Hello,

We supply tracked mobile robot chassis to machine builders, who add inspection masts, pumps and samplers. Our customers keep asking for a remote-controlled carrier that is ready to drive. We expect to take 200 a year, at about €8,500 each.

It must carry 80 kg on level ground and take that load up 15° ramps. It should reach at least 1.4 m/s, turn on the spot on concrete with the load on, and get over a 100 mm kerb. Please keep 90 mm free under the hull. We need a 48 V system with 1,300 W of rated drive power, and an hour of mixed driving per charge.

Our customers' decks stand on four posts, each 60 mm tall with an M8 screw. The screws form a rectangle 260 mm across by 240 mm lengthwise. The face under the posts must be no more than 400 mm above the floor, so that two people can load it. The chassis travels on a 1,200 x 800 mm pallet and must stay inside it. Without load it may weigh 125 kg at most.

It works in yards and halls in dry weather, with puddles and grit. It doesn't have to stand rain or hosing. Pressing a red button on the machine, or losing the radio link, must stop it and hold it, on a ramp too. Releasing the button must not restart it. It also has to scan for obstacles ahead, and offer an Ethernet connection for the customer's own equipment.

You are a sheet-metal and machine shop, and the price has to suit that. There is no money for moulds, dies or casting patterns, and we can pay for one welding jig.

Regards,
Purchasing, mobile platforms

**Design reasoning**

**What the brief asks of the drive and frame**

I expect about 100 kg of chassis, but size the loads for 111 kg, because a piece-by-piece estimate could end there. With 80 kg on top that is 191 kg, or 1,874 N.

- 15° ramp: 1,874 x sin 15° = 485 N, plus about 110 N of rolling resistance (6 %), makes 595 N.
- Turning on concrete: 0.7 x 1,874 x 754 / (4 x 534) = 463 N a side, with the load spread evenly. Rolling adds about 55 N.
- Shock: half the laden weight on one wheel station, doubled, is 1.9 kN.

**Fitting the machine onto the pallet**

1. **Motors lie lengthwise, on worm reducers.** Motor, brake and encoder are 194 mm long. Two in line across the hull need 388 mm, but the hull is 332 mm wide inside. Even at the full 800 mm width they would leave only 26 mm for two gearboxes. A worm turns the drive through 90° and costs about 20 % of the power.

2. **The battery lies ahead of the motors.** Under them, the 135 mm pack would raise the roof from 347 to about 420 mm, over the limit of 400.

3. **A chain runs along a swing arm to the rear sprocket's axle.** A reducer on the arm would put 7.8 kg of drive on the suspension and lead motor cables through the dirt. Instead the arm swings about the drive shaft, so the chain's length never changes. The chain case ends 346 mm from the middle, inside the axle ends at 359.

**Power to the ground**

4. **Two 650 W motors, 15:1.** 650 W at 3,000 rpm is 2.07 N m; x 15 x 0.8 gives 25 N m rated, and the drive is sized for 50 N m peak. Eight pins on a 60 mm pitch move the track 480 mm a turn, so 200 rpm gives 1.6 m/s. The rated pull is 25 / 0.0764 = 327 N a side. The ramp needs 298 N; turning needs about 40 N m, which is short-time duty.

5. **The track's pull stays off the reducer.** An aluminium carrier through the wall holds the drive shaft's two 6005 bearings, and the arm turns on its outside.
   - Peak chain pull is 50 / 0.0305 = 1.64 kN. The outer bearing sees 1.64 x 176 / 148.5 = 1.94 kN.
   - The 20 mm shaft end, in C45, bends at 45 MPa (1.64 kN x 21.8 mm) and twists at 32 MPa.
   - The reducer's rating at 3,000 rpm must be confirmed against 50 N m.

6. **Chain wear is taken up by off-centre bearing housings.** The live axle's bearings sit 2 mm off centre in a cap and a ring. Half a turn of both gives 4 mm, without a sliding axle.

**Keeping the track on the ground**

7. **Sprung wheels, not a rigid row.** A rigid row would put a stone's whole blow into the hull. Each side has a sprung rear arm, a sprung front rocker, and four road wheels on two balance beams. The beams hang on cranks that share one coil-over.
   - At the wheels a crank pair gives 2 x 56 N/mm. So 80 kg lowers the hull over the bogies by about 785 / 2 / 112 = 3.5 mm, of about 10 mm to the buffer.

8. **The front idler is raised for the kerb.** The track rises ahead at 40°, and its straight slope reaches from 21 to 110 mm above the floor. A 100 mm edge therefore meets a slope, not the round of the idler.

9. **The upper idler floats on a spring.** Pressed from 89 to 82 mm, an 83 N/mm die spring pushes with 581 N. The idler advances 5 mm when the track slackens and recoils 10 mm from a stone. A fixed screw adjuster could do neither.

10. **Posts are S355 through a doubled wall.** Half the laden weight on the lower idler gives 0.94 kN up and, through levers of 124 and 62 mm, 1.87 kN along. Shock doubles both. The upward load may sit on the outer wheel alone, 156 mm from the wall, while the coil-over pushes at 97 mm. Together they bend the post with 466 N m, and its 28/20 mm section sees 292 MPa. S235 would yield. The front coil-over's anchor post is too weak: 3.75 kN x 97 mm = 364 N m on its 23/15 mm section gives 372 MPa, above the yield point of S355. Left solid at the wall it would see 304 MPa, so its bore must go before release. Fatigue at the welds of both posts has to be worked out too. The wall is 4 mm, with 8 mm doublers around the posts.

**Materials that hold mass and price**

11. **A welded steel frame with screwed flat covers.** Laser-cut walls and folded rails need no dies and fit one jig. The 5 mm rails take M5 threads directly. Four weld nuts in the roof's rails take the deck posts, so the load passes straight through the lid and doesn't bend it.

12. **Wheels, belly, and the plates of bogies and rockers are 6061.** An open idler weighs 0.33 kg; a solid one of the same size would weigh about 0.88. Eight of them save over 4 kg. The belly also cools the motor controller.

13. **The sprocket is milled in one piece.** A casting would be cheaper each, but 400 a year don't get a pattern.

**Electrics, air and water**

14. **The stop circuit works by losing power.** The button or a lost link drops a self-holding relay, the contactor and both spring brakes. Restart needs the arming switch off and on with the sticks at rest. On the ramp each brake must hold 243 N x 0.0764 m / 15 = 1.24 N m at the motor.

15. **Air enters mostly at the nose and leaves through a fan in the lid.** Seventeen slots give 7,000 mm². A baffle 18 mm behind them stops splash, which drains through the belly ahead of the battery. A sealed hull would keep in the drive's heat, and the brief doesn't ask for one.

16. **Cables stay inside, but for two short leads.** The lidar's runs under its bracket, the depth camera's beside the camera. Fuses, contactor and power board share a tray under the lid. Leads to the covers are long enough to lay each cover aside.

17. **A depth camera watches the floor ahead.** The lidar looks out about 340 mm above the floor, and sees nothing that stays below that, which can include someone lying in the way. The camera sits on the front cover's slope, 270 mm up, and so looks 17° down.
   - The floor 250 mm ahead of the tracks is 452 mm from the lens and lies 31° down. The cover's edge hides only what lies more than 39° down.
   - At that distance its 87° field is narrowest at the lidar's plane, 70 mm above the lenses. There it reaches (452 x cos 17° - 70 x sin 17°) x tan 43.5° = 391 mm to each side of a lens. Both lenses must see a point to measure it, and the tracks' outer edges lie up to 387 mm to the side of a lens, so only 4 mm are to spare. Play in the camera's screw holes can turn it by 0.4°, which takes 5 mm, so its mount needs a closer fit. The field's upper edge, 12° above level, is at 270 + 96 = 366 mm, above the lidar's plane.

**Bought parts**

Tracks, chains and chain sprockets, reducers, motors with brakes, coil-overs, bearings, bushes, springs, a 48 V 30 Ah battery, controller, radio receiver and antenna, computer, lidar, depth camera, fan, switchgear and fasteners. A hand transmitter with an arming switch and an 8 A charger are packed with each machine.

**Making**

- Walls, doublers, covers, skirts: laser-cut flat.
- Rails, straps, stops, baffle, lidar bracket: laser-cut and folded. Rails are tapped after welding, so the holes line up.
- Link plates: laser-cut 6061; bush seats are cut small and reamed.
- Swing arms: laser-cut plates welded to a turned hub, then bored in line.
- Wheels, posts, shafts, carriers, bearing housings: turned from bar, with slots and keyways milled.
- Sprockets, axle blocks, sliders: milled.
- Chain cases: laser-cut, rolled and welded. Floor tubes: sawn. Handles: bent. Power board: etched and soldered.

**Assembly and service**

1. Weld, tap and coat the frame, with the journals masked.
2. Fit roller axles, carriers, drive shafts, reducers and motors.
3. Raise the belly with the controller, then fit the tray and rear plate.
4. Slide on arms, bogies and rockers built on the bench; fit chains and cases.
5. Lay on each track while the upper idlers and the outer wheels are off, then fit these and the skirts.
6. Lower in and strap the battery, then close the covers, the lid last.

The battery lifts out through the front cover's opening. The reducer's four bolts can be reached behind the arm, so the running gear stays on.

**Check against the brief**

- Payload 80 kg: not met yet under shock, as the front coil-overs' anchor posts would yield. The rest of the frame and the springs are sized for it; to be proved by a load test once these posts are stronger.
- 15° ramp: to be tested. It needs 595 N against 654 N rated, but the reducer's rating and the rolling resistance are not confirmed.
- Speed: met, 1.6 m/s at the rated 48 V.
- Turning on the spot: to be tested. It needs about 40 N m a side, against 25 rated and 50 peak, so it is for short spells only. The motor's heating and the reducer's peak rating are open.
- Kerb 100 mm: to be tested.
- Clearance 90 mm: to be tested with the load on. It is 104 mm under the screw heads at rest, and 94 with the hull level on the bogies' buffers. But the payload's centre lies 85 mm behind the bogies', so the tail sits lower, most of all on a climb.
- Pallet: met, 1,047 x 718 mm at rest and under 1,080 long with tensioner, arm and chain adjustment at their ends.
- Post face: met, 347 mm. The handles rise 31 mm, under the 60 mm posts.
- Mass 125 kg: to be weighed; the estimate is 100 to 111 kg.
- 48 V, 1,300 W: met at the motors, 2 x 650 W.
- Ready to drive by remote control: to be tested, once the power board's firmware is written. The receiver's antenna stands on the panel and reaches 372 mm, lower than the handles; its range under a customer's deck has to be tried. The hand transmitter and the charger come with the machine. At 8 A the 30 Ah battery needs 3.75 hours, and somewhat longer as the current tapers off near full; the socket takes 10 A. What these three and the depth camera add to the price has to be worked out.
- One hour: to be tested. With motors of 85 % efficiency, steady full power draws about 1,600 W, electronics included, from 1,440 Wh, which lasts 54 minutes.
- Stop and hold: to be tested, with the brake's rating. The power board's firmware, which handles radio loss and restart, is still to be written.
- Scanning ahead: to be tested. From 250 mm ahead of the tracks, the depth camera sees everything between the floor and the lidar's plane, over the tracks' full width, but only if it is held square, which its mount doesn't ensure yet. What lies nearer can stay unseen, so the driver must look before setting off; whether that is enough has to be asked of the buyer. The computer's program for both sensors is still to be written, and a trial must show that it finds a body-sized dummy on dark and wet ground.
- Ethernet: met, by a socket in the front cover.
- Dry weather, puddles, grit: splash to be tested. The hull is not sealed.
- Price: not costed. Laser-cut flat covers, one welding jig and wheels cut from bar serve it, as they need no dies or patterns.

Three tight spots remain, all by estimate. At full droop the track's top run clears the rear coil-over's eye by less than 2 mm. With crank and beam at their stops, the arm's hub clears the rearmost road wheel by 1.6 mm, and a beam's top clears the crank's stop post by 1.5 mm. The first machine must confirm them. The 4 mm rim around each beam's stop also needs a drop test with the load on, in which only one of the beam's wheels lands on a kerb; flat ground loads both alike and never brings the beam to its stop.

design.py (build123d, millimetres) builds the pieces and their assembly, and ends with product, the parts list, where each made piece names the folder of its shop programs. Its other words: bodies: what moves as one, the first standing still; joins: how the copies of a body hold; joints: a tree, each at 0 in the pose drawn; stops: copies that meet at the end of a range; loops: pins that close a linkage; couples: gears, screws, belts and cables; springs: their two ends; cables: drawn only; order: each copy with the way it comes from, and how far; show: about six seconds of the product at work; carries: the load of its use; yearly: how many are made in a year; spec: the ratings, loads, sizes and flows of such a product; drives: what moves each axis; tools: tool points with their payload. Part 1 of 4:

FILE: design.py
"""Tracked skid-steer robot chassis: x to the right, y forward, z up. Pairs of numbers are (y, z); names that end in _X are distances from the middle."""

import math
from collections import defaultdict

from build123d import *


def polar(length, angle, start=(0, 0)):
    return (start[0] + length * math.cos(math.radians(angle)), start[1] + length * math.sin(math.radians(angle)))


def heading(a, b):
    return math.degrees(math.atan2(b[1] - a[1], b[0] - a[0]))


def less(a, b):
    return (a[0] - b[0], a[1] - b[1])


def along(point, turn, origin):
    return polar(math.hypot(*point), heading((0, 0), point) + turn, origin)


# Holes
CLEAR = {3: 3.4, 4: 4.5, 5: 5.5, 6: 6.6, 8: 8.5, 10: 11, 12: 12.5}
THREAD_PITCH = {3: 0.5, 4: 0.7, 5: 0.8, 6: 1, 8: 1.25, 10: 1.5, 12: 1.75}
SUNK = {5: 11.4, 6: 13.6}  # countersinks for ISO 10642
LEAD_IN = 0.5

# Track
TRACK_X, TRACK_W, TRACK_LINKS, TRACK_PITCH, CARCASS = 267, 150, 37, 60, 11
CLEAT_H, CLEAT_FOOT, CLEAT_TOP, CLEAT_TOP_W = 15, 18, 7, 104
BLOCK_W, BLOCK_FOOT, BLOCK_TOP = 30, 30, 25
LUG_H, LUG_FOOT, LUG_TOP, LUG_W, LUG_OFFSET = 18, 32, 15, 25, 29.5
CLEAT_PHASE = 35  # from the end of the sprocket's wrap to the first cleat on the slope
BED = CLEAT_H + CARCASS  # the face that the wheels run on

# Hull: vented, for dry weather
HULL_W, WALL, COVER_T, LID_T = 340, 4, 2, 3
HULL_X, INSIDE_X = HULL_W / 2, HULL_W / 2 - WALL
BELLY_T = 3  # aluminium: it is the controller's heat sink
TAIL = (-307, 110)
LEAN, REAR_L, PANEL_SLOPE, PANEL_L, ROOF_L, FRONT_SLOPE = 10, 180, 25, 133, 280, 17
FRONT_L = 330
CREASE = polar(REAR_L, 90 + LEAN, TAIL)
ROOF_REAR = polar(PANEL_L, PANEL_SLOPE, CREASE)
ROOF_FRONT = polar(ROOF_L, 0, ROOF_REAR)
NOSE = polar(FRONT_L, -FRONT_SLOPE, ROOF_FRONT)
CHIN = polar((NOSE[1] - TAIL[1]) / math.cos(math.radians(LEAN)), -90 - LEAN, NOSE)
CORNERS = [TAIL, CREASE, ROOF_REAR, ROOF_FRONT, NOSE, CHIN]
FACES = ["rear", "panel", "roof", "front", "nose", "belly"]
FACE_L = {face: math.dist(CORNERS[k], CORNERS[(k + 1) % 6]) for k, face in enumerate(FACES)}
FACE_WAY = {face: heading(CORNERS[k], CORNERS[(k + 1) % 6]) for k, face in enumerate(FACES)}
SCREW_X, SCREW_EDGE, LID_SCREW_EDGE = 156, 12, 28
ROW_2, ROW_4, ROW_5 = [-SCREW_X, SCREW_X], [SCREW_X * k / 3 for k in (-3, -1, 1, 3)], [-SCREW_X, -84, 0, 84, SCREW_X]
FIRST_ROW = {"rear": ROW_4, "panel": ROW_4, "roof": ROW_2, "front": ROW_4, "nose": ROW_5, "belly": ROW_4}
LAST_ROW = {"rear": ROW_5, "panel": ROW_2, "roof": ROW_4, "front": ROW_4, "nose": ROW_5, "belly": ROW_5}
FIRST_EDGE = {face: LID_SCREW_EDGE if face == "roof" else SCREW_EDGE for face in FACES}
RAIL_T, RAIL_R, RAIL_MARGIN = 5, 5, 11
DOUBLER_T, DOUBLER_R = 8, (40, 35)
DOUBLER_X = INSIDE_X - DOUBLER_T
DOUBLER_EDGE = [(-112, TAIL[1]), (98, TAIL[1]), (98, 168), (15, 185), (-68, 168), (-112, 135)]
EYE_LUG_T, TRAY_LUG_T, LUG_SIDE = 10, 5, 24
TUBE, TUBE_WALL, TUBE_Y, TUBE_ROW = 20, 2, (-96, 68), [-130, 130]
CLIP_AT, CLIP_REACH = [(-270, 305), (-312, 266)], 19
DECK_ROW, DECK_HOLE = [-130, 130], 9  # four M8 in the roof's rails take the posts of the payload's deck, which stands clear of handles and fan

# Rear plate, panel, lid, front cover and nose, each in its own plane
EYE_AT = [(-154, 110), (154, 110)]
VENT_X, VENT_Y, VENT_L, VENT_PITCH, VENT_SLOT, VENT_BARBS, VENT_ANGLE = 78, 132, 60, 15, 2, (15, 13, 11, 9), 55
METER_AT, METER_HOLE = (-111, 93), (45.4, 26.4)
POWER_AT, STOP_AT, BUTTON_D = (-111, 54), (-65, 44), 16
CHARGE_AT, CHARGE_D, CHARGE_PITCH = (-57, 94), 20, 24
ANTENNA_AT, ANTENNA_D, ANTENNA_L = (-21, 87), 6.35, 50  # SMA, 1/4-36; the antenna stays lower than the handles
HANDLE_X, HANDLE_Y, HANDLE_SPAN, HANDLE_D, HANDLE_H, HANDLE_R, HANDLE_TAP = 120, 133, 128, 8, 27, 8, 9
FAN_AT, FAN_SCREWS = (0, 158), [(-48, 50), (48, 50), (0, -70)]
FAN_FRAME, FAN_H, FAN_PITCH, FAN_THROAT, FAN_PLATE_T = 92, 25, 82.5, 88, 6
FAN_SLOTS, FAN_SLOT_W, FAN_SLOT_R = 8, 10, (18, 40)
INLETS, INLET_PITCH, INLET_L, INLET_W = 17, 16, 70, 6  # the air passes the battery first, then the drives
BAFFLE_W, BAFFLE_H, BAFFLE_FOOT, BAFFLE_GAP = 268, 88, 15, 18
DRAIN_D, DRAIN_ROW, DRAIN_Y = 6, [-120, 0, 120], 320
COMPUTER, COMPUTER_AT, COMPUTER_SCREWS, DATA_AT = (95, 65, 30), (-95, 70), [(x, y) for x in (-38, 38) for y in (-24, 24)], (95, 70)

# Lidar and its bracket
LIDAR_AT, LIDAR_D, LIDAR_H, LIDAR_BASE_H, LIDAR_CROWN, LIDAR_EDGE = (250, 314), 76, 41, 17, 6, 5
LIDAR_SCREWS = [(x, y) for x in (-20, 20) for y in (-20, 20)]
BRACKET_W, BRACKET_FOOT, BRACKET_NOSE, BRACKET_ROW, FOLD_R = 80, 30, 45, [-28, 28], 2
GROMMET_D, GROMMET_LEAD = 10, 12  # the lidar's lead falls plumb, and turns into the grommet so far above the cover

# Depth camera: on the front cover's slope it looks down at the floor ahead. It stands off the middle, so that its lead enters beside the battery's strap.
CAMERA, CAMERA_AT, CAMERA_SCREWS, CAMERA_PLUG_Z, CAMERA_GROMMET_AT = (90, 25, 25), (20, 288), [(-30, 0), (30, 0)], 16, (-55, 288)

# Drive: size 50 worm reducer, 86 frame motor, 08B-1 chain
REDUCER_RATIO, REDUCER_CENTRES, REDUCER_HALF, REDUCER_HUB, REDUCER_SPIGOT, REDUCER_PCD, REDUCER_TAP, REDUCER_FLANGE = 15, 50, 42.5, 46, 70, 85, 10, 80
MOTOR_FRAME, MOTOR_L, MOTOR_HOLES, MOTOR_PILOT, MOTOR_SHAFT, MOTOR_FLANGE, BRAKE_L, ENCODER_L = 86, 130, 69.6, 73, 14, 10, 38, 26
MOTOR_RPM, MOTOR_WATTS, GEARING_EFFICIENCY, PAYLOAD_KG = 3000, 650, 0.8, 80
RATED_TORQUE = round(MOTOR_WATTS / (MOTOR_RPM * math.tau / 60) * REDUCER_RATIO * GEARING_EFFICIENCY)
CHAIN_PITCH, CHAIN_TEETH, CHAIN_LINKS, CHAIN_ROLLER, CHAIN_X, TOOTH_W, CHAIN_SLACK = 12.7, 15, 48, 8.51, 334.5, 7.2, 0.15
CHAIN_R = CHAIN_PITCH / 2 / math.sin(math.pi / CHAIN_TEETH)
CARRIER_FLANGE_D, CARRIER_FLANGE_T, CARRIER_D, CARRIER_JOURNAL, CARRIER_BORE, CARRIER_END_X = 108, 17, 65, 55, 40, 326
CARRIER_X = INSIDE_X - CARRIER_FLANGE_T
REDUCER_X = CARRIER_X - REDUCER_HALF
SHAFT_D, SHAFT_BODY, STUB_D, END_WASHER_D, END_WASHER_T, END_TAP = 25, 30, 20, 32, 5, 14
SHAFT_X = (REDUCER_X - REDUCER_HUB + 0.5, CHAIN_X + TOOTH_W / 2 - 0.5)
KEY_REDUCER, KEY_CHAIN, KEY_TRACK = (8, 7, 63), (6, 6, 20), (6, 6, 45)  # DIN 6885 A
KEY_DEPTH = {8: 4, 6: 3.5}
BEARINGS = {"6201": (12, 32, 10, 18.4), "6004": (20, 42, 12, 27), "6005": (25, 47, 12, 32)}  # bore, outside, width, inner ring
SEAT = {size: outside - 0.012 for size, (_, outside, _, _) in BEARINGS.items()}  # M7
FLOATING_SEAT = {size: outside + 0.012 for size, (_, outside, _, _) in BEARINGS.items()}  # H7
SHAFT_GRIP, SHAFT_SLIP, BEARING_FLOAT = 0.008, 0.01, 0.6  # k5, h6, and the end play of a floating ring
BEARING_W, WHEEL_BEARING_W, BEARING_RELIEF = BEARINGS["6005"][2], BEARINGS["6201"][2], 1.5

# Swing arm and track sprocket
SPROCKET_D, SPROCKET_W, SPROCKET_HUB_D, SPROCKET_HUB_L, SPROCKET_NOSE_D, SPROCKET_NOSE_L = 148, 28, 40, 68, 28, 2
PINS, PIN_PCD, PIN_D, PIN_SPAN, PIN_BORE, PIN_EDGE = 8, 123, 24, 84, 11, 1
SPOKE_WINDOW = [((43, 0), 12), ((60, 0), 7)]  # centres and radii of an opening's wide and narrow end
AXLE = (-392, BED + SPROCKET_D / 2)
ARM_L, ARM_SLOPE = (CHAIN_LINKS - CHAIN_TEETH) / 2 * CHAIN_PITCH - CHAIN_SLACK, 20
DRIVE = polar(ARM_L, ARM_SLOPE, AXLE)
ARM_GAP, ARM_T, ARM_INNER_R, ARM_HUB_D, ARM_HUB_BORE, ARM_FLANGE_T = 92, 6, (38, 43), 70, 60, 2
ARM_WAIST_D, ARM_WAIST_L = 65, 30
ARM_INNER_X, ARM_OUTER_X, ARM_W = TRACK_X - ARM_GAP / 2 - ARM_T, TRACK_X + ARM_GAP / 2, ARM_GAP + 2 * ARM_T
CAP_D, CAP_T, CAP_SPIGOT, CAP_BOSS, CAP_PCD = 72, 3, 51, 24, 61

# The live axle's bearings lie off centre in cap and ring. Both are turned alike to tension the chain, by 4 mm in half a turn; their screws stand in curved slots, and move on to the next holes of the arm.
ECCENTRIC, CAP_STEP = 2, 30
ARM_END, ARM_SPAN = polar(-ECCENTRIC, ARM_SLOPE, AXLE), ARM_L + ECCENTRIC
RING_T, RING_BORE, ARM_SEAT = 3, 37, CAP_SPIGOT + 0.05
CAP_ANGLES = range(0, 360, 90)
CAP_SCREWS, ARM_SCREWS = ([polar(CAP_PCD / 2, angle) for angle in range(0, 360, step)] for step in (90, CAP_STEP))
COLLAR_D, COLLAR_T = 26, 2
CASE_R, CASE_SPACER_L = 46, 25
CASE_X = ARM_INNER_X + ARM_W + CASE_SPACER_L
CASE_SCREWS = [(ARM_SPAN - 52, 0), (ARM_SPAN - 68, 14), (ARM_SPAN - 68, -14), (82, 0)]

# Coil-overs. Each meets a buffer before the damper's stroke is used up; a crank that rises alone squeezes the bogie's to half its length before its post stops it. The rear one lies under the track's inner edge; its upper eye stands off the wall on a mount, below the top run.
SHOCK_L, SHOCK_EYE_W, SHOCK_EYE_R, SHOCK_SLOPE = 125, 12, 9, 45
SHOCK_STROKE, SHOCK_BUMP, SHOCK_DROOP, BUFFER_L = 22, 16, 3, 8
SHOCK_SLEEVE_D, SHOCK_SLEEVE_L, SHOCK_SPACER_D, SHOCK_STUD_L, SHOCK_STUD_DEPTH = 12, SHOCK_EYE_W + 0.4, 16, 35, 10
SPRING_FROM, SPRING_TO, SPRING_D, SPRING_WIRE, SPRING_TURNS = 32, 90, 34, 5.5, 5.5
SPRING_FREE, BOGIE_WIRE = SPRING_TO - SPRING_FROM + 4, 4.5
WASHER_M8, WASHER_M10, WASHER_M12 = (8.4, 16, 1.6), (10.5, 20, 2), (13, 24, 2.5)  # ISO 7089
SHOCK_X, SHOCK_TOP = 190, polar(SHOCK_L, SHOCK_SLOPE, ARM_END)
MOUNT_D, MOUNT_FOOT, MOUNT_L = 24, 4, SHOCK_X - SHOCK_SLEEVE_L / 2 - HULL_X
MOUNT_PILOT_D, MOUNT_PILOT_L = 14, WALL - 0.5

# Wheels
IDLER_D, IDLER_W, IDLER_OFFSET, IDLER_RIM, IDLER_WEB, IDLER_HUB_D, IDLER_HOLES, IDLER_HOLE_D, IDLER_PCD = 125, 28, 59, 5, 8, 44, 6, 22, 80
WHEEL_D, WHEEL_W, WHEEL_SHOULDER, WHEEL_EDGE, IDLER_EDGE = 72, 22, 28, 2, 1.5
ROLLER, ROLLER_OFFSET = (15, 266), 56
AXLE_BODY, AXLE_D, AXLE_HALF = 18, 12, 92
AXLE_SEAT = AXLE_D - 0.03  # g6 once it is plated: the wheels' 6201 bearings slide on
ROLLER_ENDS, ROLLER_SPACER_D = (121, 81), 25
IDLER_SPACER_D, IDLER_SPACER_LIP, IDLER_PLAY = 25, 3, 0.4

# Pivots: pairs of plates on flanged bushes
LINK_GAP, LINK_T, BUSH_BORE, BUSH_D, BUSH_FLANGE_D, BUSH_FLANGE_T, BOSS_R, EYE_R, END_PLAY = 24, 6, 20, 23, 30, 1.5, 20, 11, 0.4
PIVOT_HALF = LINK_GAP / 2 + LINK_T + BUSH_FLANGE_T + END_PLAY
POST_D, ANCHOR_D, POST_WALL, POST_STEP, POST_STUB, POST_TAP = 30, 25, 5, 1, 5, 18
POST_HOLE, ANCHOR_HOLE = (diameter - 2 * POST_STEP + 0.3 for diameter in (POST_D, ANCHOR_D))
POST_CAP_D, POST_CAP_T, POST_CAP_RECESS, POST_CAP_PCD, DOWEL_D, DOWEL_L, DOWEL_HOLE, DOWEL_AT = 42, 20, 3, 30, 3, 10, 7, (7, 0)
POST_CAP_SCREWS = [polar(POST_CAP_PCD / 2, angle) for angle in (0, 90, 180, 270)]

# Bogie
BOGIE_Y, BOGIE_Z, BOGIE_SPREAD, CRANK_FOOT, CRANK_RISE = 15, 134, 25, (75, -45), 60
CRANK_EYE = (SHOCK_L / 2 - BOGIE_SPREAD, CRANK_RISE)
BEAM_T, BEAM_HALF, BEAM_BOSS_R, BEAM_TOP_R, BEAM_WINDOW, BEAM_ARCH, TIE_RISE, TIE_D = 5, 50, 12, 17, 26, 12, 30, 16
BEAM_DROP = BOGIE_Z + CRANK_FOOT[1] - BED - WHEEL_D / 2
CRANK_TIE = (CRANK_FOOT[0], CRANK_FOOT[1] + TIE_RISE)
CRANK_STOP, CRANK_RANGE = (41, 17), (-3, 18)
CRANKS = {"rear": (BOGIE_Y - BOGIE_SPREAD, BOGIE_Z), "front": (BOGIE_Y + BOGIE_SPREAD, BOGIE_Z)}
CRANK_STOPS = {end: (y + way * CRANK_STOP[0], z + CRANK_STOP[1]) for (end, (y, z)), way in zip(CRANKS.items(), (-1, 1))}

# Front rocker and tensioner
ROCKER, ROCKER_REACH, ROCKER_SLOPE, ROCKER_BOSS_R = (238, 166), 230, 3, 24
LOWER_IDLER, UPPER_IDLER = (362, BED + IDLER_D / 2), polar(ROCKER_REACH, ROCKER_SLOPE, ROCKER)
ROCKER_EYE = (ROCKER[0] + 10, ROCKER[1] + 62)
ANCHOR = polar(SHOCK_L, 180, ROCKER_EYE)
BLOCK_H, BLOCK_NOSE, BLOCK_BOLT, BLOCK_TAIL, BLOCK_CORNER, ROCKER_TIE = 30, 16, 40, 55, 4, (436, 140)

# The upper idler slides in the rocker on a rod, and floats on a spring that holds 330 N in the track, the drive's rated pull. Where the suspension slackens the track,
# the idler advances until the rod's head meets the seat; it recoils from the swing arm, a stone or the drive's peak pull. As the track stretches,
# the rod is screwed out of the slider until its head stands clear of the seat by the advance again, and is locked by a nut on the slider's tail, which reaches past the idlers' rims. Places count back from the idler's axle.
RECOIL, ADVANCE, TAKE_UP, SLIDER_W, SLIDER_TAIL, TENSION_ROD_L = 10, 5, 8, LINK_GAP - 0.6, 63, 160
TENSION_SPRING_FROM, TENSION_SPRING_L, TENSION_SPRING_D = 88, 82, 25
SPRING_SEAT_D, SPRING_SEAT_SPIGOT, SPRING_SEAT_FLAT = 35, 14, 13
SPRING_SEAT_BACK = TENSION_SPRING_FROM + TENSION_SPRING_L + SPRING_SEAT_FLAT
ROD_HEAD_BACK = SPRING_SEAT_BACK + SPRING_SEAT_FLAT + ADVANCE
SLIDER_TAP = TENSION_ROD_L + SLIDER_TAIL - ROD_HEAD_BACK + RECOIL + 3
SPANNER_WINDOW = (122, 40, 8)
SPANNER_WINDOW_BACK = TENSION_SPRING_FROM + TENSION_SPRING_L + 1 - SPANNER_WINDOW[0] / 2

# Skirt
SKIRT_X, SKIRT_T, SKIRT_GAP = 335, 4, 5
SKIRT_EDGE = [(-150, 116), (-5, 116), (15, 95), (45, 95), (70, 118), (252, 120), (272, 130), (302, 176), (350, 196), (345, 228), (15, 270), (-150, 219)]

# Electrics
BATTERY, BATTERY_Y, PAD_T, PAD_W, STRAP_X, STRAP_FOOT = (280, 190, 135), 205, 6, 30, 80, 22
PAD_L, STOP_H, STOP_STUD_X, STOP_STUD_Y = BATTERY[1] - 10, 42, 158, (-70, 70)
CONTROLLER, CONTROLLER_Y, CONTROLLER_SCREWS = (190, 130, 50), -14, [(x, y) for x in (-85, 85) for y in (-50, 50)]
CONTROLLER_PLUGS = {"plus": (30, 42), "minus": (4, 42), "signals": (-30, 42), "left sensors": (-14, 24), "right sensors": (14, 24), "left motor": (-28, 6), "right motor": (28, 6)}  # ahead of the tray
TRAY_AT, TRAY_L, TRAY_T, TRAY_PLAY = (-97, 274), 150, 3, 2
TRAY_SCREWS = [(x * (INSIDE_X - LUG_SIDE / 2), y) for x in (-1, 1) for y in (-65, 65)]
BOARD, BOARD_AT, BOARD_SCREWS, STANDOFF_L = (100, 110, 1.6), (-108, 0), [(x, y) for x in (-45, 45) for y in (-50, 50)], 8
RECEIVER_AT, BASE_SCREWS = (-42, -45), (-18, 18)
TRAY_ROW = {"Charge fuse": -14, "Control fuse": 10, "Fuse": 40, "Contactor": 84, "Precharge fuse": 120, "Bypass diode": 148}
BOARD_PLUGS = {"panel": (-22, -46), "receiver": (26, -47), "supply": (41, -26), "contactor": (41, -6), "controller": (43, 26), "brakes": (-27, 45), "computer": (0, 45), "fan": (27, 46)}
PLUG_TURNS = {name: 90 * (abs(x) > abs(y)) for name, (x, y) in BOARD_PLUGS.items()}
VH_POLES, VH_PITCH, VH_PEG_D, VH_PEG_AT = {"contactor": 2, "supply": 3, "brakes": 4, "computer": 5, "panel": 6}, 3.96, 1.45, (-0.75, 1.7)  # JST VH shrouded headers, each with a locating peg


# ---------------------------------------------------------------- outlines

def wrap(wheels):
    """For a band that runs anticlockwise round (centre, radius) wheels: centre, radius, and the angles at which it meets and leaves each."""
    leave = [heading(a, b) - math.degrees(math.acos((r - q) / math.dist(a, b))) for (a, r), (b, q) in zip(wheels, wheels[1:] + wheels[:1])]
    return [(c, r, leave[k - 1], leave[k - 1] + (leave[k] - leave[k - 1]) % 360) for k, (c, r) in enumerate(wheels)]


def joined(arcs):
    """A face within arcs (start, middle, end) and the straight lines between them."""
    with BuildSketch() as sketch:
        with BuildLine():
            for (start, middle, end), following in zip(arcs, arcs[1:] + arcs[:1]):
                if start != end:
                    ThreePointArc(start, middle, end)
                Line(end, following[0])
        make_face()
    face = sketch.face()
    return face if face.normal_at().Z > 0 else -face


def around(*wheels, grow=0):
    return joined([[polar(r + grow, angle, c) for angle in (a, (a + b) / 2, b)] for c, r, a, b in wrap(list(wheels))])


def turn_at(before, corner, after):
    return (heading(corner, after) - heading(before, corner) + 180) % 360 - 180


def rounded(corners, radii):
    """A polygon with a radius at each corner."""
    arcs = []
    for k, (corner, r) in enumerate(zip(corners, radii)):
        way, turn = heading(corners[k - 1], corner), turn_at(corners[k - 1], corner, corners[(k + 1) % len(corners)])
        side = math.copysign(90, turn)
        centre = polar(r, way + side, polar(-r * math.tan(math.radians(abs(turn) / 2)), way, corner))
        arcs.append([polar(r, way - side + turn * share, centre) for share in (0, 0.5, 1)])
    return joined(arcs)


def folded(line, thickness, radius):
    """The section of a folded strip. Its upper face follows the line; the metal lies to the right."""
    turns = [0, *(turn_at(*line[k:k + 3]) for k in range(len(line) - 2)), 0]
    ways = [heading(line[0], line[1]), *(heading(a, b) for a, b in zip(line, line[1:]))]
    under = [polar(thickness / math.cos(math.radians(turn / 2)), way + turn / 2 - 90, corner) for corner, way, turn in zip(line, ways, turns)]
    radii = [[0 if turn == 0 else radius + thickness * (turn * side > 0) for turn in turns] for side in (-1, 1)]
    return rounded(line + under[::-1], radii[0] + radii[1][::-1])


def half_section(points):
    """Half the section of a turned piece, from (diameter, z) corners; a third number chamfers a corner."""
    corners, plain = [], [(p[0] / 2, p[1]) for p in points]
    for k, point in enumerate(points):
        neighbours = (plain[k - 1], plain[(k + 1) % len(plain)])
        corners += [polar(point[2], heading(plain[k], n), plain[k]) for n in neighbours] if len(point) > 2 else [plain[k]]
    return Plane.XZ * Face(Wire.make_polygon(corners))


def bush_section(outside, bore, length):
    return half_section([(bore, 0, 0.3), (outside, 0, 0.3), (outside, length, 0.3), (bore, length, 0.3)])


def tap_hole(size, depth, z, way):
    """Corners of a tapped blind hole that enters at z, from its point to its mouth."""
    core = size - THREAD_PITCH[size]
    drilled = depth + 4 * THREAD_PITCH[size]
    return [(0, z + way * (drilled + 0.3 * core)), (core, z + way * drilled), (core, z + way * depth), (size, z + way * depth), (size, z)]


def plate(outline, thickness, *holes):
    """A flat plate; holes are (diameter, places)."""
    with BuildPart() as part:
        with BuildSketch():
            add(outline)
            for diameter, places in holes:
                with Locations(*places):
                    Circle(diameter / 2, mode=Mode.SUBTRACT)
        extrude(amount=thickness)
    return part.part


def keyway(key, diameter, z):
    """The seat of a DIN 6885 A key in a shaft, on its +x side."""
    with BuildPart() as seat:
        with BuildSketch(Plane((diameter / 2 - KEY_DEPTH[key[0]], 0, z), (0, 0, 1), (1, 0, 0))):
            SlotOverall(key[2], key[0])
        extrude(amount=key[1])
    return seat.part


def key_top(key, diameter):
    return diameter / 2 - KEY_DEPTH[key[0]] + key[1] + 0.3


def hub_keyway(key, diameter):
    return Face(Wire.make_polygon([(x, y * key[0] / 2) for x, y in ((0, -1), (key_top(key, diameter), -1), (key_top(key, diameter), 1), (0, 1))]))


ON_END = (Align.CENTER, Align.CENTER, Align.MIN)
HANGING = (Align.CENTER, Align.CENTER, Align.MAX)


# ---------------------------------------------------------------- hull

def face_plane(face):
    """The plane that a cover lies on: x across, y along the hull's outline, z outward."""
    return Plane((0, *CORNERS[FACES.index(face)]), (1, 0, 0), (0, *polar(1, FACE_WAY[face] + 90)))


def cover_screws(face):
    return [(x, FIRST_EDGE[face]) for x in FIRST_ROW[face]] + [(x, FACE_L[face] - SCREW_EDGE) for x in LAST_ROW[face]]


def cover_outline(face, before=0, after=0):
    return rounded([(-HULL_X, -before), (HULL_X, -before), (HULL_X, FACE_L[face] + after), (-HULL_X, FACE_L[face] + after)], [1] * 4)


MOTOR_SCREWS = [(x * MOTOR_HOLES / 2, y * MOTOR_HOLES / 2) for x in (-1, 1) for y in (-1, 1)]
REDUCER_SCREWS, CARRIER_SCREWS = ([polar(REDUCER_PCD / 2, angle) for angle in range(first, 360, 90)] for first in (45, 0))


def make_side_plate():
    return plate(rounded(CORNERS, [2] * 6), WALL,
                 (CARRIER_D + 0.4, [DRIVE]),
                 (CLEAR[8] + 0.5, [(DRIVE[0] + y, DRIVE[1] + z) for y, z in REDUCER_SCREWS + CARRIER_SCREWS]),
                 (POST_HOLE, [*CRANKS.values(), ROCKER]),
                 (ANCHOR_HOLE, [*CRANK_STOPS.values(), ANCHOR]),
                 (CLEAR[12], [ROLLER]),
                 (MOUNT_PILOT_D + 0.4, [SHOCK_TOP]),
                 (CLEAR[5], CLIP_AT))


def make_bogie_doubler():
    """Spreads the bending moment of the posts over the wall, and takes the floor tubes."""
    return plate(rounded(DOUBLER_EDGE, [4] * len(DOUBLER_EDGE)), DOUBLER_T, (POST_HOLE, CRANKS.values()), (ANCHOR_HOLE, CRANK_STOPS.values()))


def make_rocker_doubler():
    return plate(around(*zip((ROCKER, ANCHOR), DOUBLER_R)), DOUBLER_T, (POST_HOLE, [ROCKER]), (ANCHOR_HOLE, [ANCHOR]))


def make_lug(thickness, thread):
    with BuildPart() as lug:
        with BuildSketch():
            RectangleRounded(LUG_SIDE, LUG_SIDE, 1)
        extrude(amount=thickness)
        Hole(thread / 2)
    return lug.part


def make_eye_lug():
    """Leads the pull on an eye bolt, or the thrust on a coil-over's eye, into the side plate."""
    return make_lug(EYE_LUG_T, 8)


def make_tray_lug():
    return make_lug(TRAY_LUG_T, 5)


def rail_line(face):
    """The outer faces of the rail in the corner where this face of the hull begins."""
    bend = (FACE_WAY[FACES[FACES.index(face) - 1]] - FACE_WAY[face]) % 360
    return [polar(SCREW_EDGE + RAIL_MARGIN, 180 + bend), (0, 0), (FIRST_EDGE[face] + RAIL_MARGIN, 0)]


def on_rail(face, first_row, last_row):
    """Places on a rail, with z outward: under the first screws of this face, and under the last of the face before."""
    way = heading(*rail_line(face)[:2])
    return [Location((x, FIRST_EDGE[face], 0)) for x in first_row] + [Location((x, *polar(-SCREW_EDGE, way)), (way, 0, 0)) for x in last_row]


def rail_holes(face):
    return on_rail(face, FIRST_ROW[face], LAST_ROW[FACES[FACES.index(face) - 1]])


RAIL_DECK_HOLES = {"roof": on_rail("roof", DECK_ROW, []), "front": on_rail("front", [], DECK_ROW)}


def make_rail(face):
    with BuildPart() as rail:
        extrude(Plane.YZ * folded(rail_line(face), RAIL_T, RAIL_R), INSIDE_X, both=True)
        with Locations(*rail_holes(face)):
            Cylinder(5 / 2, RAIL_T, align=HANGING, mode=Mode.SUBTRACT)
        if face in RAIL_DECK_HOLES:
            with Locations(*RAIL_DECK_HOLES[face]):
                Cylinder(DECK_HOLE / 2, RAIL_T, align=HANGING, mode=Mode.SUBTRACT)
    return rail.part


def make_tail_rail():
    return make_rail("rear")


def make_crease_rail():
    return make_rail("panel")


def make_roof_rail():
    return make_rail("roof")


def make_brow_rail():
    return make_rail("front")


def make_nose_rail():
    return make_rail("nose")


def make_floor_tube():
    with BuildPart() as tube:
        with BuildSketch(Plane.YZ):
            RectangleRounded(TUBE, TUBE, TUBE_WALL + 1)
            RectangleRounded(TUBE - 2 * TUBE_WALL, TUBE - 2 * TUBE_WALL, 1, mode=Mode.SUBTRACT)
        extrude(amount=DOUBLER_X, both=True)
        with Locations(*[(x, 0, 0) for x in TUBE_ROW]):
            Hole(CLEAR[5] / 2)
    return tube.part


def make_rear_plate():
    with BuildPart() as cover:
        add(plate(cover_outline("rear", COVER_T, -0.5), COVER_T, (CLEAR[5], cover_screws("rear")), (CLEAR[8] + 1, EYE_AT)))
        with BuildSketch():
            with Locations((VENT_X + VENT_L / 2, VENT_Y)):
                Rectangle(VENT_L, VENT_SLOT)
            for k, barb in enumerate(VENT_BARBS):
                for side in (-1, 1):
                    angle = 180 + side * VENT_ANGLE
                    with Locations(polar(barb / 2, angle, (VENT_X + k * VENT_PITCH, VENT_Y))):
                        SlotCenterToCenter(barb, VENT_SLOT + 0.2, rotation=angle)
            mirror(about=Plane.YZ)
        extrude(amount=COVER_T, mode=Mode.SUBTRACT)
    return cover.part


CHARGE_SCREWS = [(x * CHARGE_PITCH / 2, y * CHARGE_PITCH / 2) for x in (-1, 1) for y in (-1, 1)]


def shifted(places, by):
    return [(x + by[0], y + by[1]) for x, y in places]


def make_panel():
    with BuildPart() as cover:
        add(plate(cover_outline("panel", before=1.5), COVER_T, (CLEAR[5], cover_screws("panel")), (BUTTON_D + 0.3, [POWER_AT, STOP_AT]),
                  (CHARGE_D + 0.5, [CHARGE_AT]), (CLEAR[3], shifted(CHARGE_SCREWS, CHARGE_AT)), (ANTENNA_D + 0.25, [ANTENNA_AT])))
        with Locations(METER_AT):
            Box(*METER_HOLE, COVER_T, align=ON_END, mode=Mode.SUBTRACT)
    return cover.part


HANDLE_FEET = [(x, HANDLE_Y + y * HANDLE_SPAN / 2) for x in (-HANDLE_X, HANDLE_X) for y in (-1, 1)]
LID_DECK_HOLES = [(x, y) for x in DECK_ROW for y in (LID_SCREW_EDGE, ROOF_L - SCREW_EDGE)]


def make_lid():
    with BuildPart() as cover:
        add(plate(cover_outline("roof"), LID_T, (CLEAR[5], cover_screws("roof") + shifted(FAN_SCREWS, FAN_AT)), (CLEAR[4], HANDLE_FEET), (DECK_HOLE, LID_DECK_HOLES)))
        with BuildSketch():
            with Locations(FAN_AT):
                with PolarLocations(sum(FAN_SLOT_R) / 2, FAN_SLOTS):
                    SlotCenterToCenter(FAN_SLOT_R[1] - FAN_SLOT_R[0], FAN_SLOT_W)
        extrude(amount=LID_T, mode=Mode.SUBTRACT)
    return cover.part


FAN_HOLES = [(x * FAN_PITCH / 2, y * FAN_PITCH / 2) for x in (-1, 1) for y in (-1, 1)]  # 92 mm fan


def make_fan_plate():
    outline = around(*[(at, 8) for at in (FAN_SCREWS[2], FAN_HOLES[2], FAN_SCREWS[1], FAN_SCREWS[0], FAN_HOLES[0])])
    return plate(outline, FAN_PLATE_T, (FAN_THROAT, [(0, 0)]), (5, FAN_SCREWS), (4, FAN_HOLES))


def make_handle():
    with BuildPart() as handle:
        with BuildLine(Plane.YZ) as path:
            FilletPolyline((-HANDLE_SPAN / 2, 0), (-HANDLE_SPAN / 2, HANDLE_H), (HANDLE_SPAN / 2, HANDLE_H), (HANDLE_SPAN / 2, 0), radius=HANDLE_R)
        with BuildSketch():
            with Locations((0, -HANDLE_SPAN / 2)):
                Circle(HANDLE_D / 2)
        sweep(path=path.line)
        with Locations((0, -HANDLE_SPAN / 2), (0, HANDLE_SPAN / 2)):
            Cylinder(4 / 2, HANDLE_TAP, align=ON_END, mode=Mode.SUBTRACT)
    return handle.part


def on_slope(y, lift):
    """The point at y that stands lift off the front face of the frame."""
    return (y, ROOF_FRONT[1] - (y - ROOF_FRONT[0]) * math.tan(math.radians(FRONT_SLOPE)) + lift / math.cos(math.radians(FRONT_SLOPE)))


BRACKET_KNEE = ((on_slope(0, 2 * COVER_T)[1] - LIDAR_AT[1]) / math.tan(math.radians(FRONT_SLOPE)), LIDAR_AT[1])
BRACKET_HEEL = on_slope(LIDAR_AT[0] + BRACKET_NOSE, 2 * COVER_T)
BRACKET_LINE = [less(p, LIDAR_AT) for p in (polar(-BRACKET_FOOT, -FRONT_SLOPE, BRACKET_KNEE), BRACKET_KNEE, (BRACKET_HEEL[0], LIDAR_AT[1]), BRACKET_HEEL, polar(BRACKET_FOOT, -FRONT_SLOPE, BRACKET_HEEL))]
BRACKET_FEET = [polar(way * (BRACKET_FOOT - SCREW_EDGE), -FRONT_SLOPE, p) for way, p in ((-1, BRACKET_KNEE), (1, BRACKET_HEEL))]
BRACKET_SCREWS = [(x, face_plane("front").to_local_coords(Vector(0, *foot)).Y) for foot in BRACKET_FEET for x in BRACKET_ROW]
GROMMET_AT = (0, face_plane("front").to_local_coords(Vector(0, *on_slope(LIDAR_AT[0], COVER_T + GROMMET_LEAD))).Y)


def make_lidar_bracket():
    with BuildPart() as bracket:
        extrude(Plane.YZ * folded(BRACKET_LINE, COVER_T, FOLD_R), BRACKET_W / 2, both=True)
        with Locations(*[Location((x, *less(foot, LIDAR_AT)), (-FRONT_SLOPE, 0, 0)) for foot in BRACKET_FEET for x in BRACKET_ROW]):
            Cylinder(CLEAR[5] / 2, COVER_T, align=HANGING, mode=Mode.SUBTRACT)
        with Locations(*LIDAR_SCREWS):
            Cylinder(CLEAR[3] / 2, COVER_T, align=HANGING, mode=Mode.SUBTRACT)
        Cylinder(GROMMET_D / 2, COVER_T, align=HANGING, mode=Mode.SUBTRACT)
    return bracket.part


def make_front_cover():
    return plate(cover_outline("front", after=1.5), COVER_T, (CLEAR[5], cover_screws("front") + BRACKET_SCREWS), (GROMMET_D, [GROMMET_AT, CAMERA_GROMMET_AT]),
                 (CLEAR[4], shifted(COMPUTER_SCREWS, COMPUTER_AT)), (BUTTON_D + 0.3, [DATA_AT]), (CLEAR[3], shifted(CAMERA_SCREWS, CAMERA_AT)))


def make_nose_plate():
    with BuildPart() as cover:
        add(plate(cover_outline("nose", -0.5, COVER_T), COVER_T, (CLEAR[5], cover_screws("nose"))))
        with BuildSketch():
            with Locations((0, FACE_L["nose"] / 2)):
                with GridLocations(INLET_PITCH, 0, INLETS, 1):
                    SlotOverall(INLET_L, INLET_W, rotation=90)
        extrude(amount=COVER_T, mode=Mode.SUBTRACT)
    return cover.part


BAFFLE_LINE = [(way * x, z) for way, step in ((-1, 1), (1, -1)) for x, z in [(BAFFLE_W / 2 + BAFFLE_FOOT, COVER_T), (BAFFLE_W / 2, COVER_T), (BAFFLE_W / 2, BAFFLE_GAP + COVER_T)][::step]]


def make_splash_baffle():
    """Stands behind the nose's slots: the air passes over and under it, and water runs down it to the belly's drains."""
    with BuildPart() as baffle:
        extrude(Plane.XZ * folded(BAFFLE_LINE, COVER_T, FOLD_R), BAFFLE_H / 2, both=True)
    return baffle.part


def on_belly(x, y):
    return (x, CHIN[0] - y)


STRAP_HALF = BATTERY[1] / 2 + 0.5
STRAP_SCREW = STRAP_HALF + COVER_T + STRAP_FOOT - 8
PAD_SQUEEZE = 2
STRAP_H = 2 * (PAD_T - PAD_SQUEEZE) + BATTERY[2] + COVER_T
STRAP_LINE = [(way * y, z) for way, step in ((-1, 1), (1, -1)) for y, z in [(STRAP_HALF + COVER_T + STRAP_FOOT, COVER_T), (STRAP_HALF + COVER_T, COVER_T), (STRAP_HALF + COVER_T, STRAP_H)][::step]]
STOP_X = BATTERY[0] / 2 + PAD_T + COVER_T
STOP_LINE = [(STOP_X, STOP_H), (STOP_X, COVER_T), (INSIDE_X - 1, COVER_T)]
STANDOFF_D = 4.2
BELLY_TUBE_SCREWS = [on_belly(x, y) for y in TUBE_Y for x in TUBE_ROW]
BELLY_STUDS = [on_belly(x, BATTERY_Y + y) for x in (-STRAP_X, STRAP_X) for y in (-STRAP_SCREW, STRAP_SCREW)]
BELLY_STOP_STUDS = [on_belly(x, BATTERY_Y + y) for x in (-STOP_STUD_X, STOP_STUD_X) for y in STOP_STUD_Y]
BELLY_CONTROLLER_SCREWS = [on_belly(x, CONTROLLER_Y + y) for x, y in CONTROLLER_SCREWS]
BELLY_DRAINS = [on_belly(x, DRAIN_Y) for x in DRAIN_ROW]


def make_belly():
    return plate(cover_outline("belly", -0.6, -0.6), BELLY_T, (CLEAR[5], cover_screws("belly") + BELLY_TUBE_SCREWS + BELLY_CONTROLLER_SCREWS), (5, BELLY_STUDS + BELLY_STOP_STUDS),
                 (DRAIN_D, BELLY_DRAINS))


def make_battery_strap():
    with BuildPart() as strap:
        extrude(Plane.YZ * folded(STRAP_LINE, COVER_T, FOLD_R), PAD_W / 2, both=True)
        with Locations((0, -STRAP_SCREW), (0, STRAP_SCREW)):
            Cylinder(CLEAR[6] / 2, COVER_T, align=ON_END, mode=Mode.SUBTRACT)
    return strap.part


def make_battery_stop():
    """A padded angle on each side keeps the pack from walking across the hull."""
    with BuildPart() as stop:
        extrude(Plane.XZ * folded(STOP_LINE, COVER_T, FOLD_R), PAD_L / 2, both=True)
        with Locations(*[(STOP_STUD_X, y) for y in STOP_STUD_Y]):
            Cylinder(CLEAR[5] / 2, COVER_T, align=ON_END, mode=Mode.SUBTRACT)
    return stop.part


def make_battery_pad():
    with BuildPart() as pad:
        with BuildSketch():
            RectangleRounded(PAD_W, PAD_L, 5)
        extrude(amount=PAD_T)
    return pad.part


TRAY_BASE_SCREWS = [(x, y) for x in TRAY_ROW.values() for y in BASE_SCREWS]


def make_tray():
    with BuildSketch() as outline:
        RectangleRounded(2 * (INSIDE_X - TRAY_PLAY), TRAY_L, 3)
    return plate(outline.face(), TRAY_T, (STANDOFF_D, shifted(BOARD_SCREWS, BOARD_AT)), (CLEAR[4], TRAY_BASE_SCREWS), (CLEAR[6], TRAY_SCREWS))


def make_power_board():
    with BuildPart() as board:
        Box(*BOARD, align=ON_END)
        with Locations(*BOARD_SCREWS):
            Hole(3.2 / 2)
        with Locations(*[along(less(VH_PEG_AT, ((poles - 1) * VH_PITCH / 2, 0)), PLUG_TURNS[name], BOARD_PLUGS[name]) for name, poles in VH_POLES.items()]):
            Hole(VH_PEG_D / 2)
    return board.part


SKIRT_SUNK = [(y, z + way * POST_CAP_PCD / 2) for (y, z), way in zip(CRANKS.values(), (1, -1))]
SKIRT_SCREWS = shifted(POST_CAP_SCREWS, ROCKER)


def make_skirt_right():
    with BuildPart() as skirt:
        add(plate(rounded(SKIRT_EDGE, [3] * len(SKIRT_EDGE)), SKIRT_T, (CLEAR[5], SKIRT_SCREWS), (WHEEL_D + 2 * SKIRT_GAP, [ROLLER]), (2 * (CASE_R + SKIRT_GAP), [DRIVE])))
        with Locations(*[(*at, SKIRT_T) for at in SKIRT_SUNK]):
            CounterSinkHole(CLEAR[5] / 2, SUNK[5] / 2, counter_sink_angle=90)
    return skirt.part


def make_skirt_left():
    return mirror(make_skirt_right(), Plane.XY.offset(SKIRT_T / 2))


# ---------------------------------------------------------------- drive and swing arm; z of a turned piece points outward

DRIVE_BEARINGS_X = (REDUCER_X + REDUCER_HUB, ARM_OUTER_X - BEARING_W)
AXLE_BEARINGS_X = (TRACK_X - SPROCKET_HUB_L / 2 - COLLAR_T - BEARING_W, ARM_OUTER_X - BEARING_W)
CIRCLIP_X, CIRCLIP_GROOVE, CIRCLIP_T, CIRCLIP_W = ARM_INNER_X + ARM_W + ARM_FLANGE_T + END_PLAY, 52, 2, 2.15  # DIN 471 55 x 2
KEY_CHAIN_X = (ARM_OUTER_X + SHAFT_X[1]) / 2


def make_carrier():
    """Carries the drive shaft inside and the swing arm outside. Its flange takes the reducer's 70 mm spigot; both bearings float, as the reducer locates the shaft.
    Four screws of its own hold it to the wall; the reducer's four bolts pass through."""
    shoulder, inner_seat, end = (x - CARRIER_X for x in (ARM_INNER_X - ARM_FLANGE_T - END_PLAY, DRIVE_BEARINGS_X[0] + BEARING_W + BEARING_FLOAT, CARRIER_END_X))
    groove, outer_seat, journal, seat = CIRCLIP_X + (CIRCLIP_T - CIRCLIP_W) - CARRIER_X, DRIVE_BEARINGS_X[1] - BEARING_FLOAT - CARRIER_X, CARRIER_JOURNAL - 0.15, FLOATING_SEAT["6005"]
    with BuildPart() as carrier:
        revolve(half_section([(REDUCER_SPIGOT + 0.05, 0, LEAD_IN), (CARRIER_FLANGE_D, 0), (CARRIER_FLANGE_D, CARRIER_FLANGE_T), (CARRIER_D, CARRIER_FLANGE_T), (CARRIER_D, shoulder, 1),
                              (journal, shoulder), (journal, groove), (CIRCLIP_GROOVE, groove), (CIRCLIP_GROOVE, groove + CIRCLIP_W), (journal, groove + CIRCLIP_W), (journal, end, LEAD_IN),
                              (seat, end, LEAD_IN), (seat, outer_seat), (CARRIER_BORE, outer_seat), (CARRIER_BORE, inner_seat), (seat, inner_seat), (seat, 3, LEAD_IN), (REDUCER_SPIGOT + 0.05, 3)]), Axis.Z)
        with Locations(*REDUCER_SCREWS):
            Cylinder(CLEAR[8] / 2, CARRIER_FLANGE_T, align=ON_END, mode=Mode.SUBTRACT)
        with Locations(*CARRIER_SCREWS):
            Cylinder(8 / 2, CARRIER_FLANGE_T, align=ON_END, mode=Mode.SUBTRACT)
    return carrier.part


def make_drive_shaft():
    first, second, stub, end = (x - SHAFT_X[0] for x in (DRIVE_BEARINGS_X[0] + BEARING_W, DRIVE_BEARINGS_X[1], ARM_OUTER_X - 0.3, SHAFT_X[1]))
    slip, seat = SHAFT_D - SHAFT_SLIP, SHAFT_D + SHAFT_GRIP
    with BuildPart() as shaft:
        revolve(half_section([*tap_hole(6, END_TAP, 0, 1), (slip, 0, 1), (slip, first - BEARING_W - 1), (seat, first - BEARING_W), (seat, first), (SHAFT_BODY, first), (SHAFT_BODY, second), (seat, second),
                              (seat, stub, LEAD_IN), (STUB_D - SHAFT_SLIP, stub), (STUB_D - SHAFT_SLIP, end, LEAD_IN), *tap_hole(6, END_TAP, end, -1)[::-1]]), Axis.Z)
        add(keyway(KEY_REDUCER, SHAFT_D, REDUCER_X - SHAFT_X[0]), mode=Mode.SUBTRACT)
        add(keyway(KEY_CHAIN, STUB_D, KEY_CHAIN_X - SHAFT_X[0]), mode=Mode.SUBTRACT)
    return shaft.part


def make_live_axle():
    end, slip, seat = SHAFT_X[1] - AXLE_BEARINGS_X[0], STUB_D - SHAFT_SLIP, STUB_D + SHAFT_GRIP
    with BuildPart() as axle:
        revolve(half_section([(0, 0), (seat, 0, LEAD_IN), (seat, BEARING_W), (COLLAR_D, BEARING_W), (COLLAR_D, BEARING_W + COLLAR_T), (slip, BEARING_W + COLLAR_T),
                              (slip, end, LEAD_IN), *tap_hole(6, END_TAP, end, -1)[::-1]]), Axis.Z)
        add(keyway(KEY_TRACK, STUB_D, TRACK_X - AXLE_BEARINGS_X[0]), mode=Mode.SUBTRACT)
        add(keyway(KEY_CHAIN, STUB_D, KEY_CHAIN_X - AXLE_BEARINGS_X[0]), mode=Mode.SUBTRACT)
    return axle.part


def make_end_washer():
    with BuildPart() as washer:
        revolve(half_section([(CLEAR[6], 0), (END_WASHER_D, 0), (END_WASHER_D, END_WASHER_T, LEAD_IN), (SUNK[6], END_WASHER_T), (CLEAR[6], END_WASHER_T - (SUNK[6] - CLEAR[6]) / 2)]), Axis.Z)
    return washer.part


ARM_WAIST = ((ARM_W - ARM_WAIST_L) / 2, (ARM_W + ARM_WAIST_L) / 2)


def make_arm_hub():
    """Its waist clears the rearmost road wheel where crank and beam both stand at their stops."""
    first, last = ARM_WAIST
    with BuildPart() as hub:
        revolve(half_section([(ARM_HUB_BORE, 0, LEAD_IN), (ARM_HUB_D, 0), (ARM_HUB_D, first), (ARM_WAIST_D, first), (ARM_WAIST_D, last), (ARM_HUB_D, last), (ARM_HUB_D, ARM_W), (ARM_HUB_BORE, ARM_W, LEAD_IN)]), Axis.Z)
    return hub.part


def make_inner_arm():
    return plate(around(((0, 0), ARM_INNER_R[0]), ((ARM_SPAN, 0), ARM_INNER_R[1])), ARM_T, (ARM_SEAT, [(0, 0)]), (ARM_HUB_D + 0.3, [(ARM_SPAN, 0)]), (5, ARM_SCREWS))


def make_outer_arm():
    return plate(around(((0, 0), CASE_R), ((ARM_SPAN, 0), CASE_R)), ARM_T, (ARM_SEAT, [(0, 0)]), (ARM_HUB_D + 0.3, [(ARM_SPAN, 0)]), (5, ARM_SCREWS + CASE_SCREWS))


CAP_X = SHOCK_X + SHOCK_SLEEVE_L / 2
CAP_FLANGE, CAP_L, CAP_TAP = ARM_INNER_X - CAP_X, AXLE_BEARINGS_X[0] + BEARING_W - CAP_X, SHOCK_STUD_DEPTH + 2
RING_SPIGOT_L = ARM_OUTER_X + ARM_T - AXLE_BEARINGS_X[1]


def eccentric_housing(section, seat):
    """A turned flange with four curved slots, and a bearing's seat that lies off its centre."""
    with BuildPart() as housing:
        revolve(section, Axis.Z)
        with BuildSketch():
            for angle in CAP_ANGLES:
                SlotArc(Edge.make_three_point_arc(*[polar(CAP_PCD / 2, angle + end * CAP_STEP / 2) for end in (-1, 0, 1)]), CLEAR[5])
        extrude(amount=CAP_L, mode=Mode.SUBTRACT)
        revolve(Pos(ECCENTRIC, 0) * seat, Axis((ECCENTRIC, 0, 0), (0, 0, 1)), mode=Mode.SUBTRACT)
    return housing.part


def cap_section():
    return half_section([*tap_hole(8, CAP_TAP, 0, 1), (CAP_BOSS, 0, 3), (CAP_BOSS, CAP_FLANGE - CAP_T), (CAP_D, CAP_FLANGE - CAP_T, LEAD_IN), (CAP_D, CAP_FLANGE),
                         (CAP_SPIGOT, CAP_FLANGE), (CAP_SPIGOT, CAP_L, LEAD_IN), (0, CAP_L)])


def make_bearing_cap():
    """Holds the live axle's inner bearing; a stud in its boss takes the coil-over's eye."""
    seat, floor = SEAT["6004"], CAP_L - BEARING_W
    return eccentric_housing(cap_section(), half_section([(0, floor - BEARING_RELIEF), (RING_BORE, floor - BEARING_RELIEF), (RING_BORE, floor), (seat, floor), (seat, CAP_L - LEAD_IN), (seat + 2 * LEAD_IN, CAP_L), (0, CAP_L)]))

def ring_section():
    top = RING_SPIGOT_L + RING_T
    return half_section([(0, 0), (CAP_SPIGOT, 0, LEAD_IN), (CAP_SPIGOT, RING_SPIGOT_L), (CAP_D, RING_SPIGOT_L), (CAP_D, top, LEAD_IN), (0, top)])


def make_bearing_ring():
    """Its spigot sits in the outer arm; the live axle's outer bearing floats in it."""
    seat, floor, top = FLOATING_SEAT["6004"], BEARING_W + BEARING_FLOAT, RING_SPIGOT_L + RING_T
    return eccentric_housing(ring_section(), half_section([(0, 0), (seat + 2 * LEAD_IN, 0), (seat, LEAD_IN), (seat, floor), (RING_BORE, floor), (RING_BORE, top), (0, top)]))


PIN_PLACES = [polar(PIN_PCD / 2, 360 * k / PINS) for k in range(PINS)]
SPROCKET_BORE, WINDOW_TURN = STUB_D + 0.02, 180 / PINS


def sprocket_section(half):
    return half_section(half + [(p[0], -p[1], *p[2:]) for p in half[::-1]])


def make_track_sprocket():
    """An open wheel in one piece. Its rim runs between the rows of lugs, and a hollow pin across the end of each spoke pushes a lug of both rows."""
    face, neck = SPROCKET_HUB_L / 2, SPROCKET_HUB_L / 2 - SPROCKET_NOSE_L
    with BuildPart() as sprocket:
        with Locations(*PIN_PLACES):
            Cylinder(PIN_D / 2, PIN_SPAN)
        chamfer(sprocket.edges().filter_by(GeomType.CIRCLE), PIN_EDGE)
        revolve(sprocket_section([(SPROCKET_BORE, face, LEAD_IN), (SPROCKET_NOSE_D, face), (SPROCKET_NOSE_D, neck), (SPROCKET_HUB_D, neck), (SPROCKET_HUB_D, SPROCKET_W / 2), (SPROCKET_D, SPROCKET_W / 2)]), Axis.Z)
        with Locations(*PIN_PLACES):
            Hole(PIN_BORE / 2)
        with BuildSketch():
            with PolarLocations(0, PINS, WINDOW_TURN):
                add(around(*SPOKE_WINDOW))
            add(hub_keyway(KEY_TRACK, STUB_D))
        extrude(amount=SPROCKET_HUB_L, both=True, mode=Mode.SUBTRACT)
    return sprocket.part


def make_case_cover():
    return plate(around(((0, 0), CASE_R), ((ARM_SPAN, 0), CASE_R)), COVER_T, (CLEAR[5], CASE_SCREWS))


RIM_SEAM = 0.5


def make_case_rim():
    """Closes on the outer arm, and keeps the chain's grease in."""
    with BuildPart() as rim:
        with BuildSketch():
            with Locations((ARM_SPAN / 2, 0)):
                SlotCenterToCenter(ARM_SPAN, 2 * CASE_R)
                SlotCenterToCenter(ARM_SPAN, 2 * (CASE_R - COVER_T), mode=Mode.SUBTRACT)
            with Locations((ARM_SPAN / 2, -CASE_R)):
                Rectangle(RIM_SEAM, 4 * COVER_T, mode=Mode.SUBTRACT)
        extrude(amount=CASE_SPACER_L)
    return rim.part


def make_shock_mount():
    """Holds the rear coil-over's upper eye off the wall. Its pilot sits in the wall, and the eye's screw clamps its broad foot."""
    with BuildPart() as mount:
        revolve(half_section([(CLEAR[8], -MOUNT_PILOT_L), (MOUNT_PILOT_D, -MOUNT_PILOT_L, LEAD_IN), (MOUNT_PILOT_D, 0), (MOUNT_D, 0), (MOUNT_D, MOUNT_FOOT),
                              (SHOCK_SPACER_D, MOUNT_L - 2), (SHOCK_SPACER_D, MOUNT_L), (CLEAR[8], MOUNT_L, LEAD_IN)]), Axis.Z)
    return mount.part


def make_shock_spacer():
    """A pair is pushed into a coil-over's eye and clamped between the plates of a link; the eye turns on them."""
    journal = SHOCK_SLEEVE_D - 0.02
    with BuildPart() as spacer:
        revolve(half_section([(CLEAR[8], 0), (journal, 0, 0.3), (journal, SHOCK_SLEEVE_L / 2), (SHOCK_SPACER_D, SHOCK_SLEEVE_L / 2), (SHOCK_SPACER_D, LINK_GAP / 2, 0.3), (CLEAR[8], LINK_GAP / 2, 0.3)]), Axis.Z)
    return spacer.part


# ---------------------------------------------------------------- posts, links and wheels

POST_X = DOUBLER_X - POST_STUB
PILOT_L, POST_SHOULDER, POST_L, ANCHOR_L = (x - POST_X for x in (HULL_X, TRACK_X - PIVOT_HALF, TRACK_X + PIVOT_HALF + POST_CAP_RECESS, TRACK_X - SHOCK_SLEEVE_L / 2))
POST_HOLLOW = 75


def post_foot(diameter):
    """Hollow. Its pilot reaches through wall and doubler, and is welded to both."""
    bore, pilot = diameter - 2 * POST_WALL, diameter - 2 * POST_STEP
    return [(0, POST_HOLLOW + 0.3 * bore), (bore, POST_HOLLOW), (bore, 0), (pilot, 0, LEAD_IN), (pilot, PILOT_L), (diameter, PILOT_L)]


def make_pivot_post():
    with BuildPart() as post:
        revolve(half_section([*post_foot(POST_D), (POST_D, POST_SHOULDER), (BUSH_BORE - 0.06, POST_SHOULDER), (BUSH_BORE - 0.06, POST_L, LEAD_IN), *tap_hole(8, POST_TAP, POST_L, -1)[::-1]]), Axis.Z)
        with Locations((*DOWEL_AT, POST_L)):
            Cylinder(DOWEL_D / 2, DOWEL_HOLE, align=HANGING, mode=Mode.SUBTRACT)
    return post.part


def make_anchor_post():
    with BuildPart() as post:
        revolve(half_section([*post_foot(ANCHOR_D), (ANCHOR_D, ANCHOR_L, 2), *tap_hole(8, POST_TAP, ANCHOR_L, -1)[::-1]]), Axis.Z)
    return post.part


POST_CAP_L, POST_CAP_HEAD_D, POST_CAP_HEAD_DEPTH, POST_CAP_TAP = SKIRT_X - TRACK_X - PIVOT_HALF, 14, 9, 12


def make_post_cap():
    """Keeps a link on its post and carries the skirt; a dowel in the post lines its holes up with the skirt's."""
    neck, floor = POST_CAP_L - POST_CAP_T, POST_CAP_L - POST_CAP_HEAD_DEPTH
    with BuildPart() as cap:
        revolve(half_section([(BUSH_BORE + 0.1, 0, 0.3), (POST_D, 0, LEAD_IN), (POST_D, neck), (POST_CAP_D, neck, LEAD_IN), (POST_CAP_D, POST_CAP_L, LEAD_IN), (POST_CAP_HEAD_D, POST_CAP_L),
                              (POST_CAP_HEAD_D, floor), (CLEAR[8], floor), (CLEAR[8], POST_CAP_RECESS), (BUSH_BORE + 0.1, POST_CAP_RECESS)]), Axis.Z)
        with Locations(*[(x, y, POST_CAP_L) for x, y in POST_CAP_SCREWS]):
            Cylinder(5 / 2, POST_CAP_TAP, align=HANGING, mode=Mode.SUBTRACT)
        with Locations((*DOWEL_AT, POST_CAP_RECESS)):
            Cylinder(DOWEL_D / 2 + 0.05, DOWEL_HOLE, align=ON_END, mode=Mode.SUBTRACT)
    return cap.part


SLOT_PLAY = 0.5
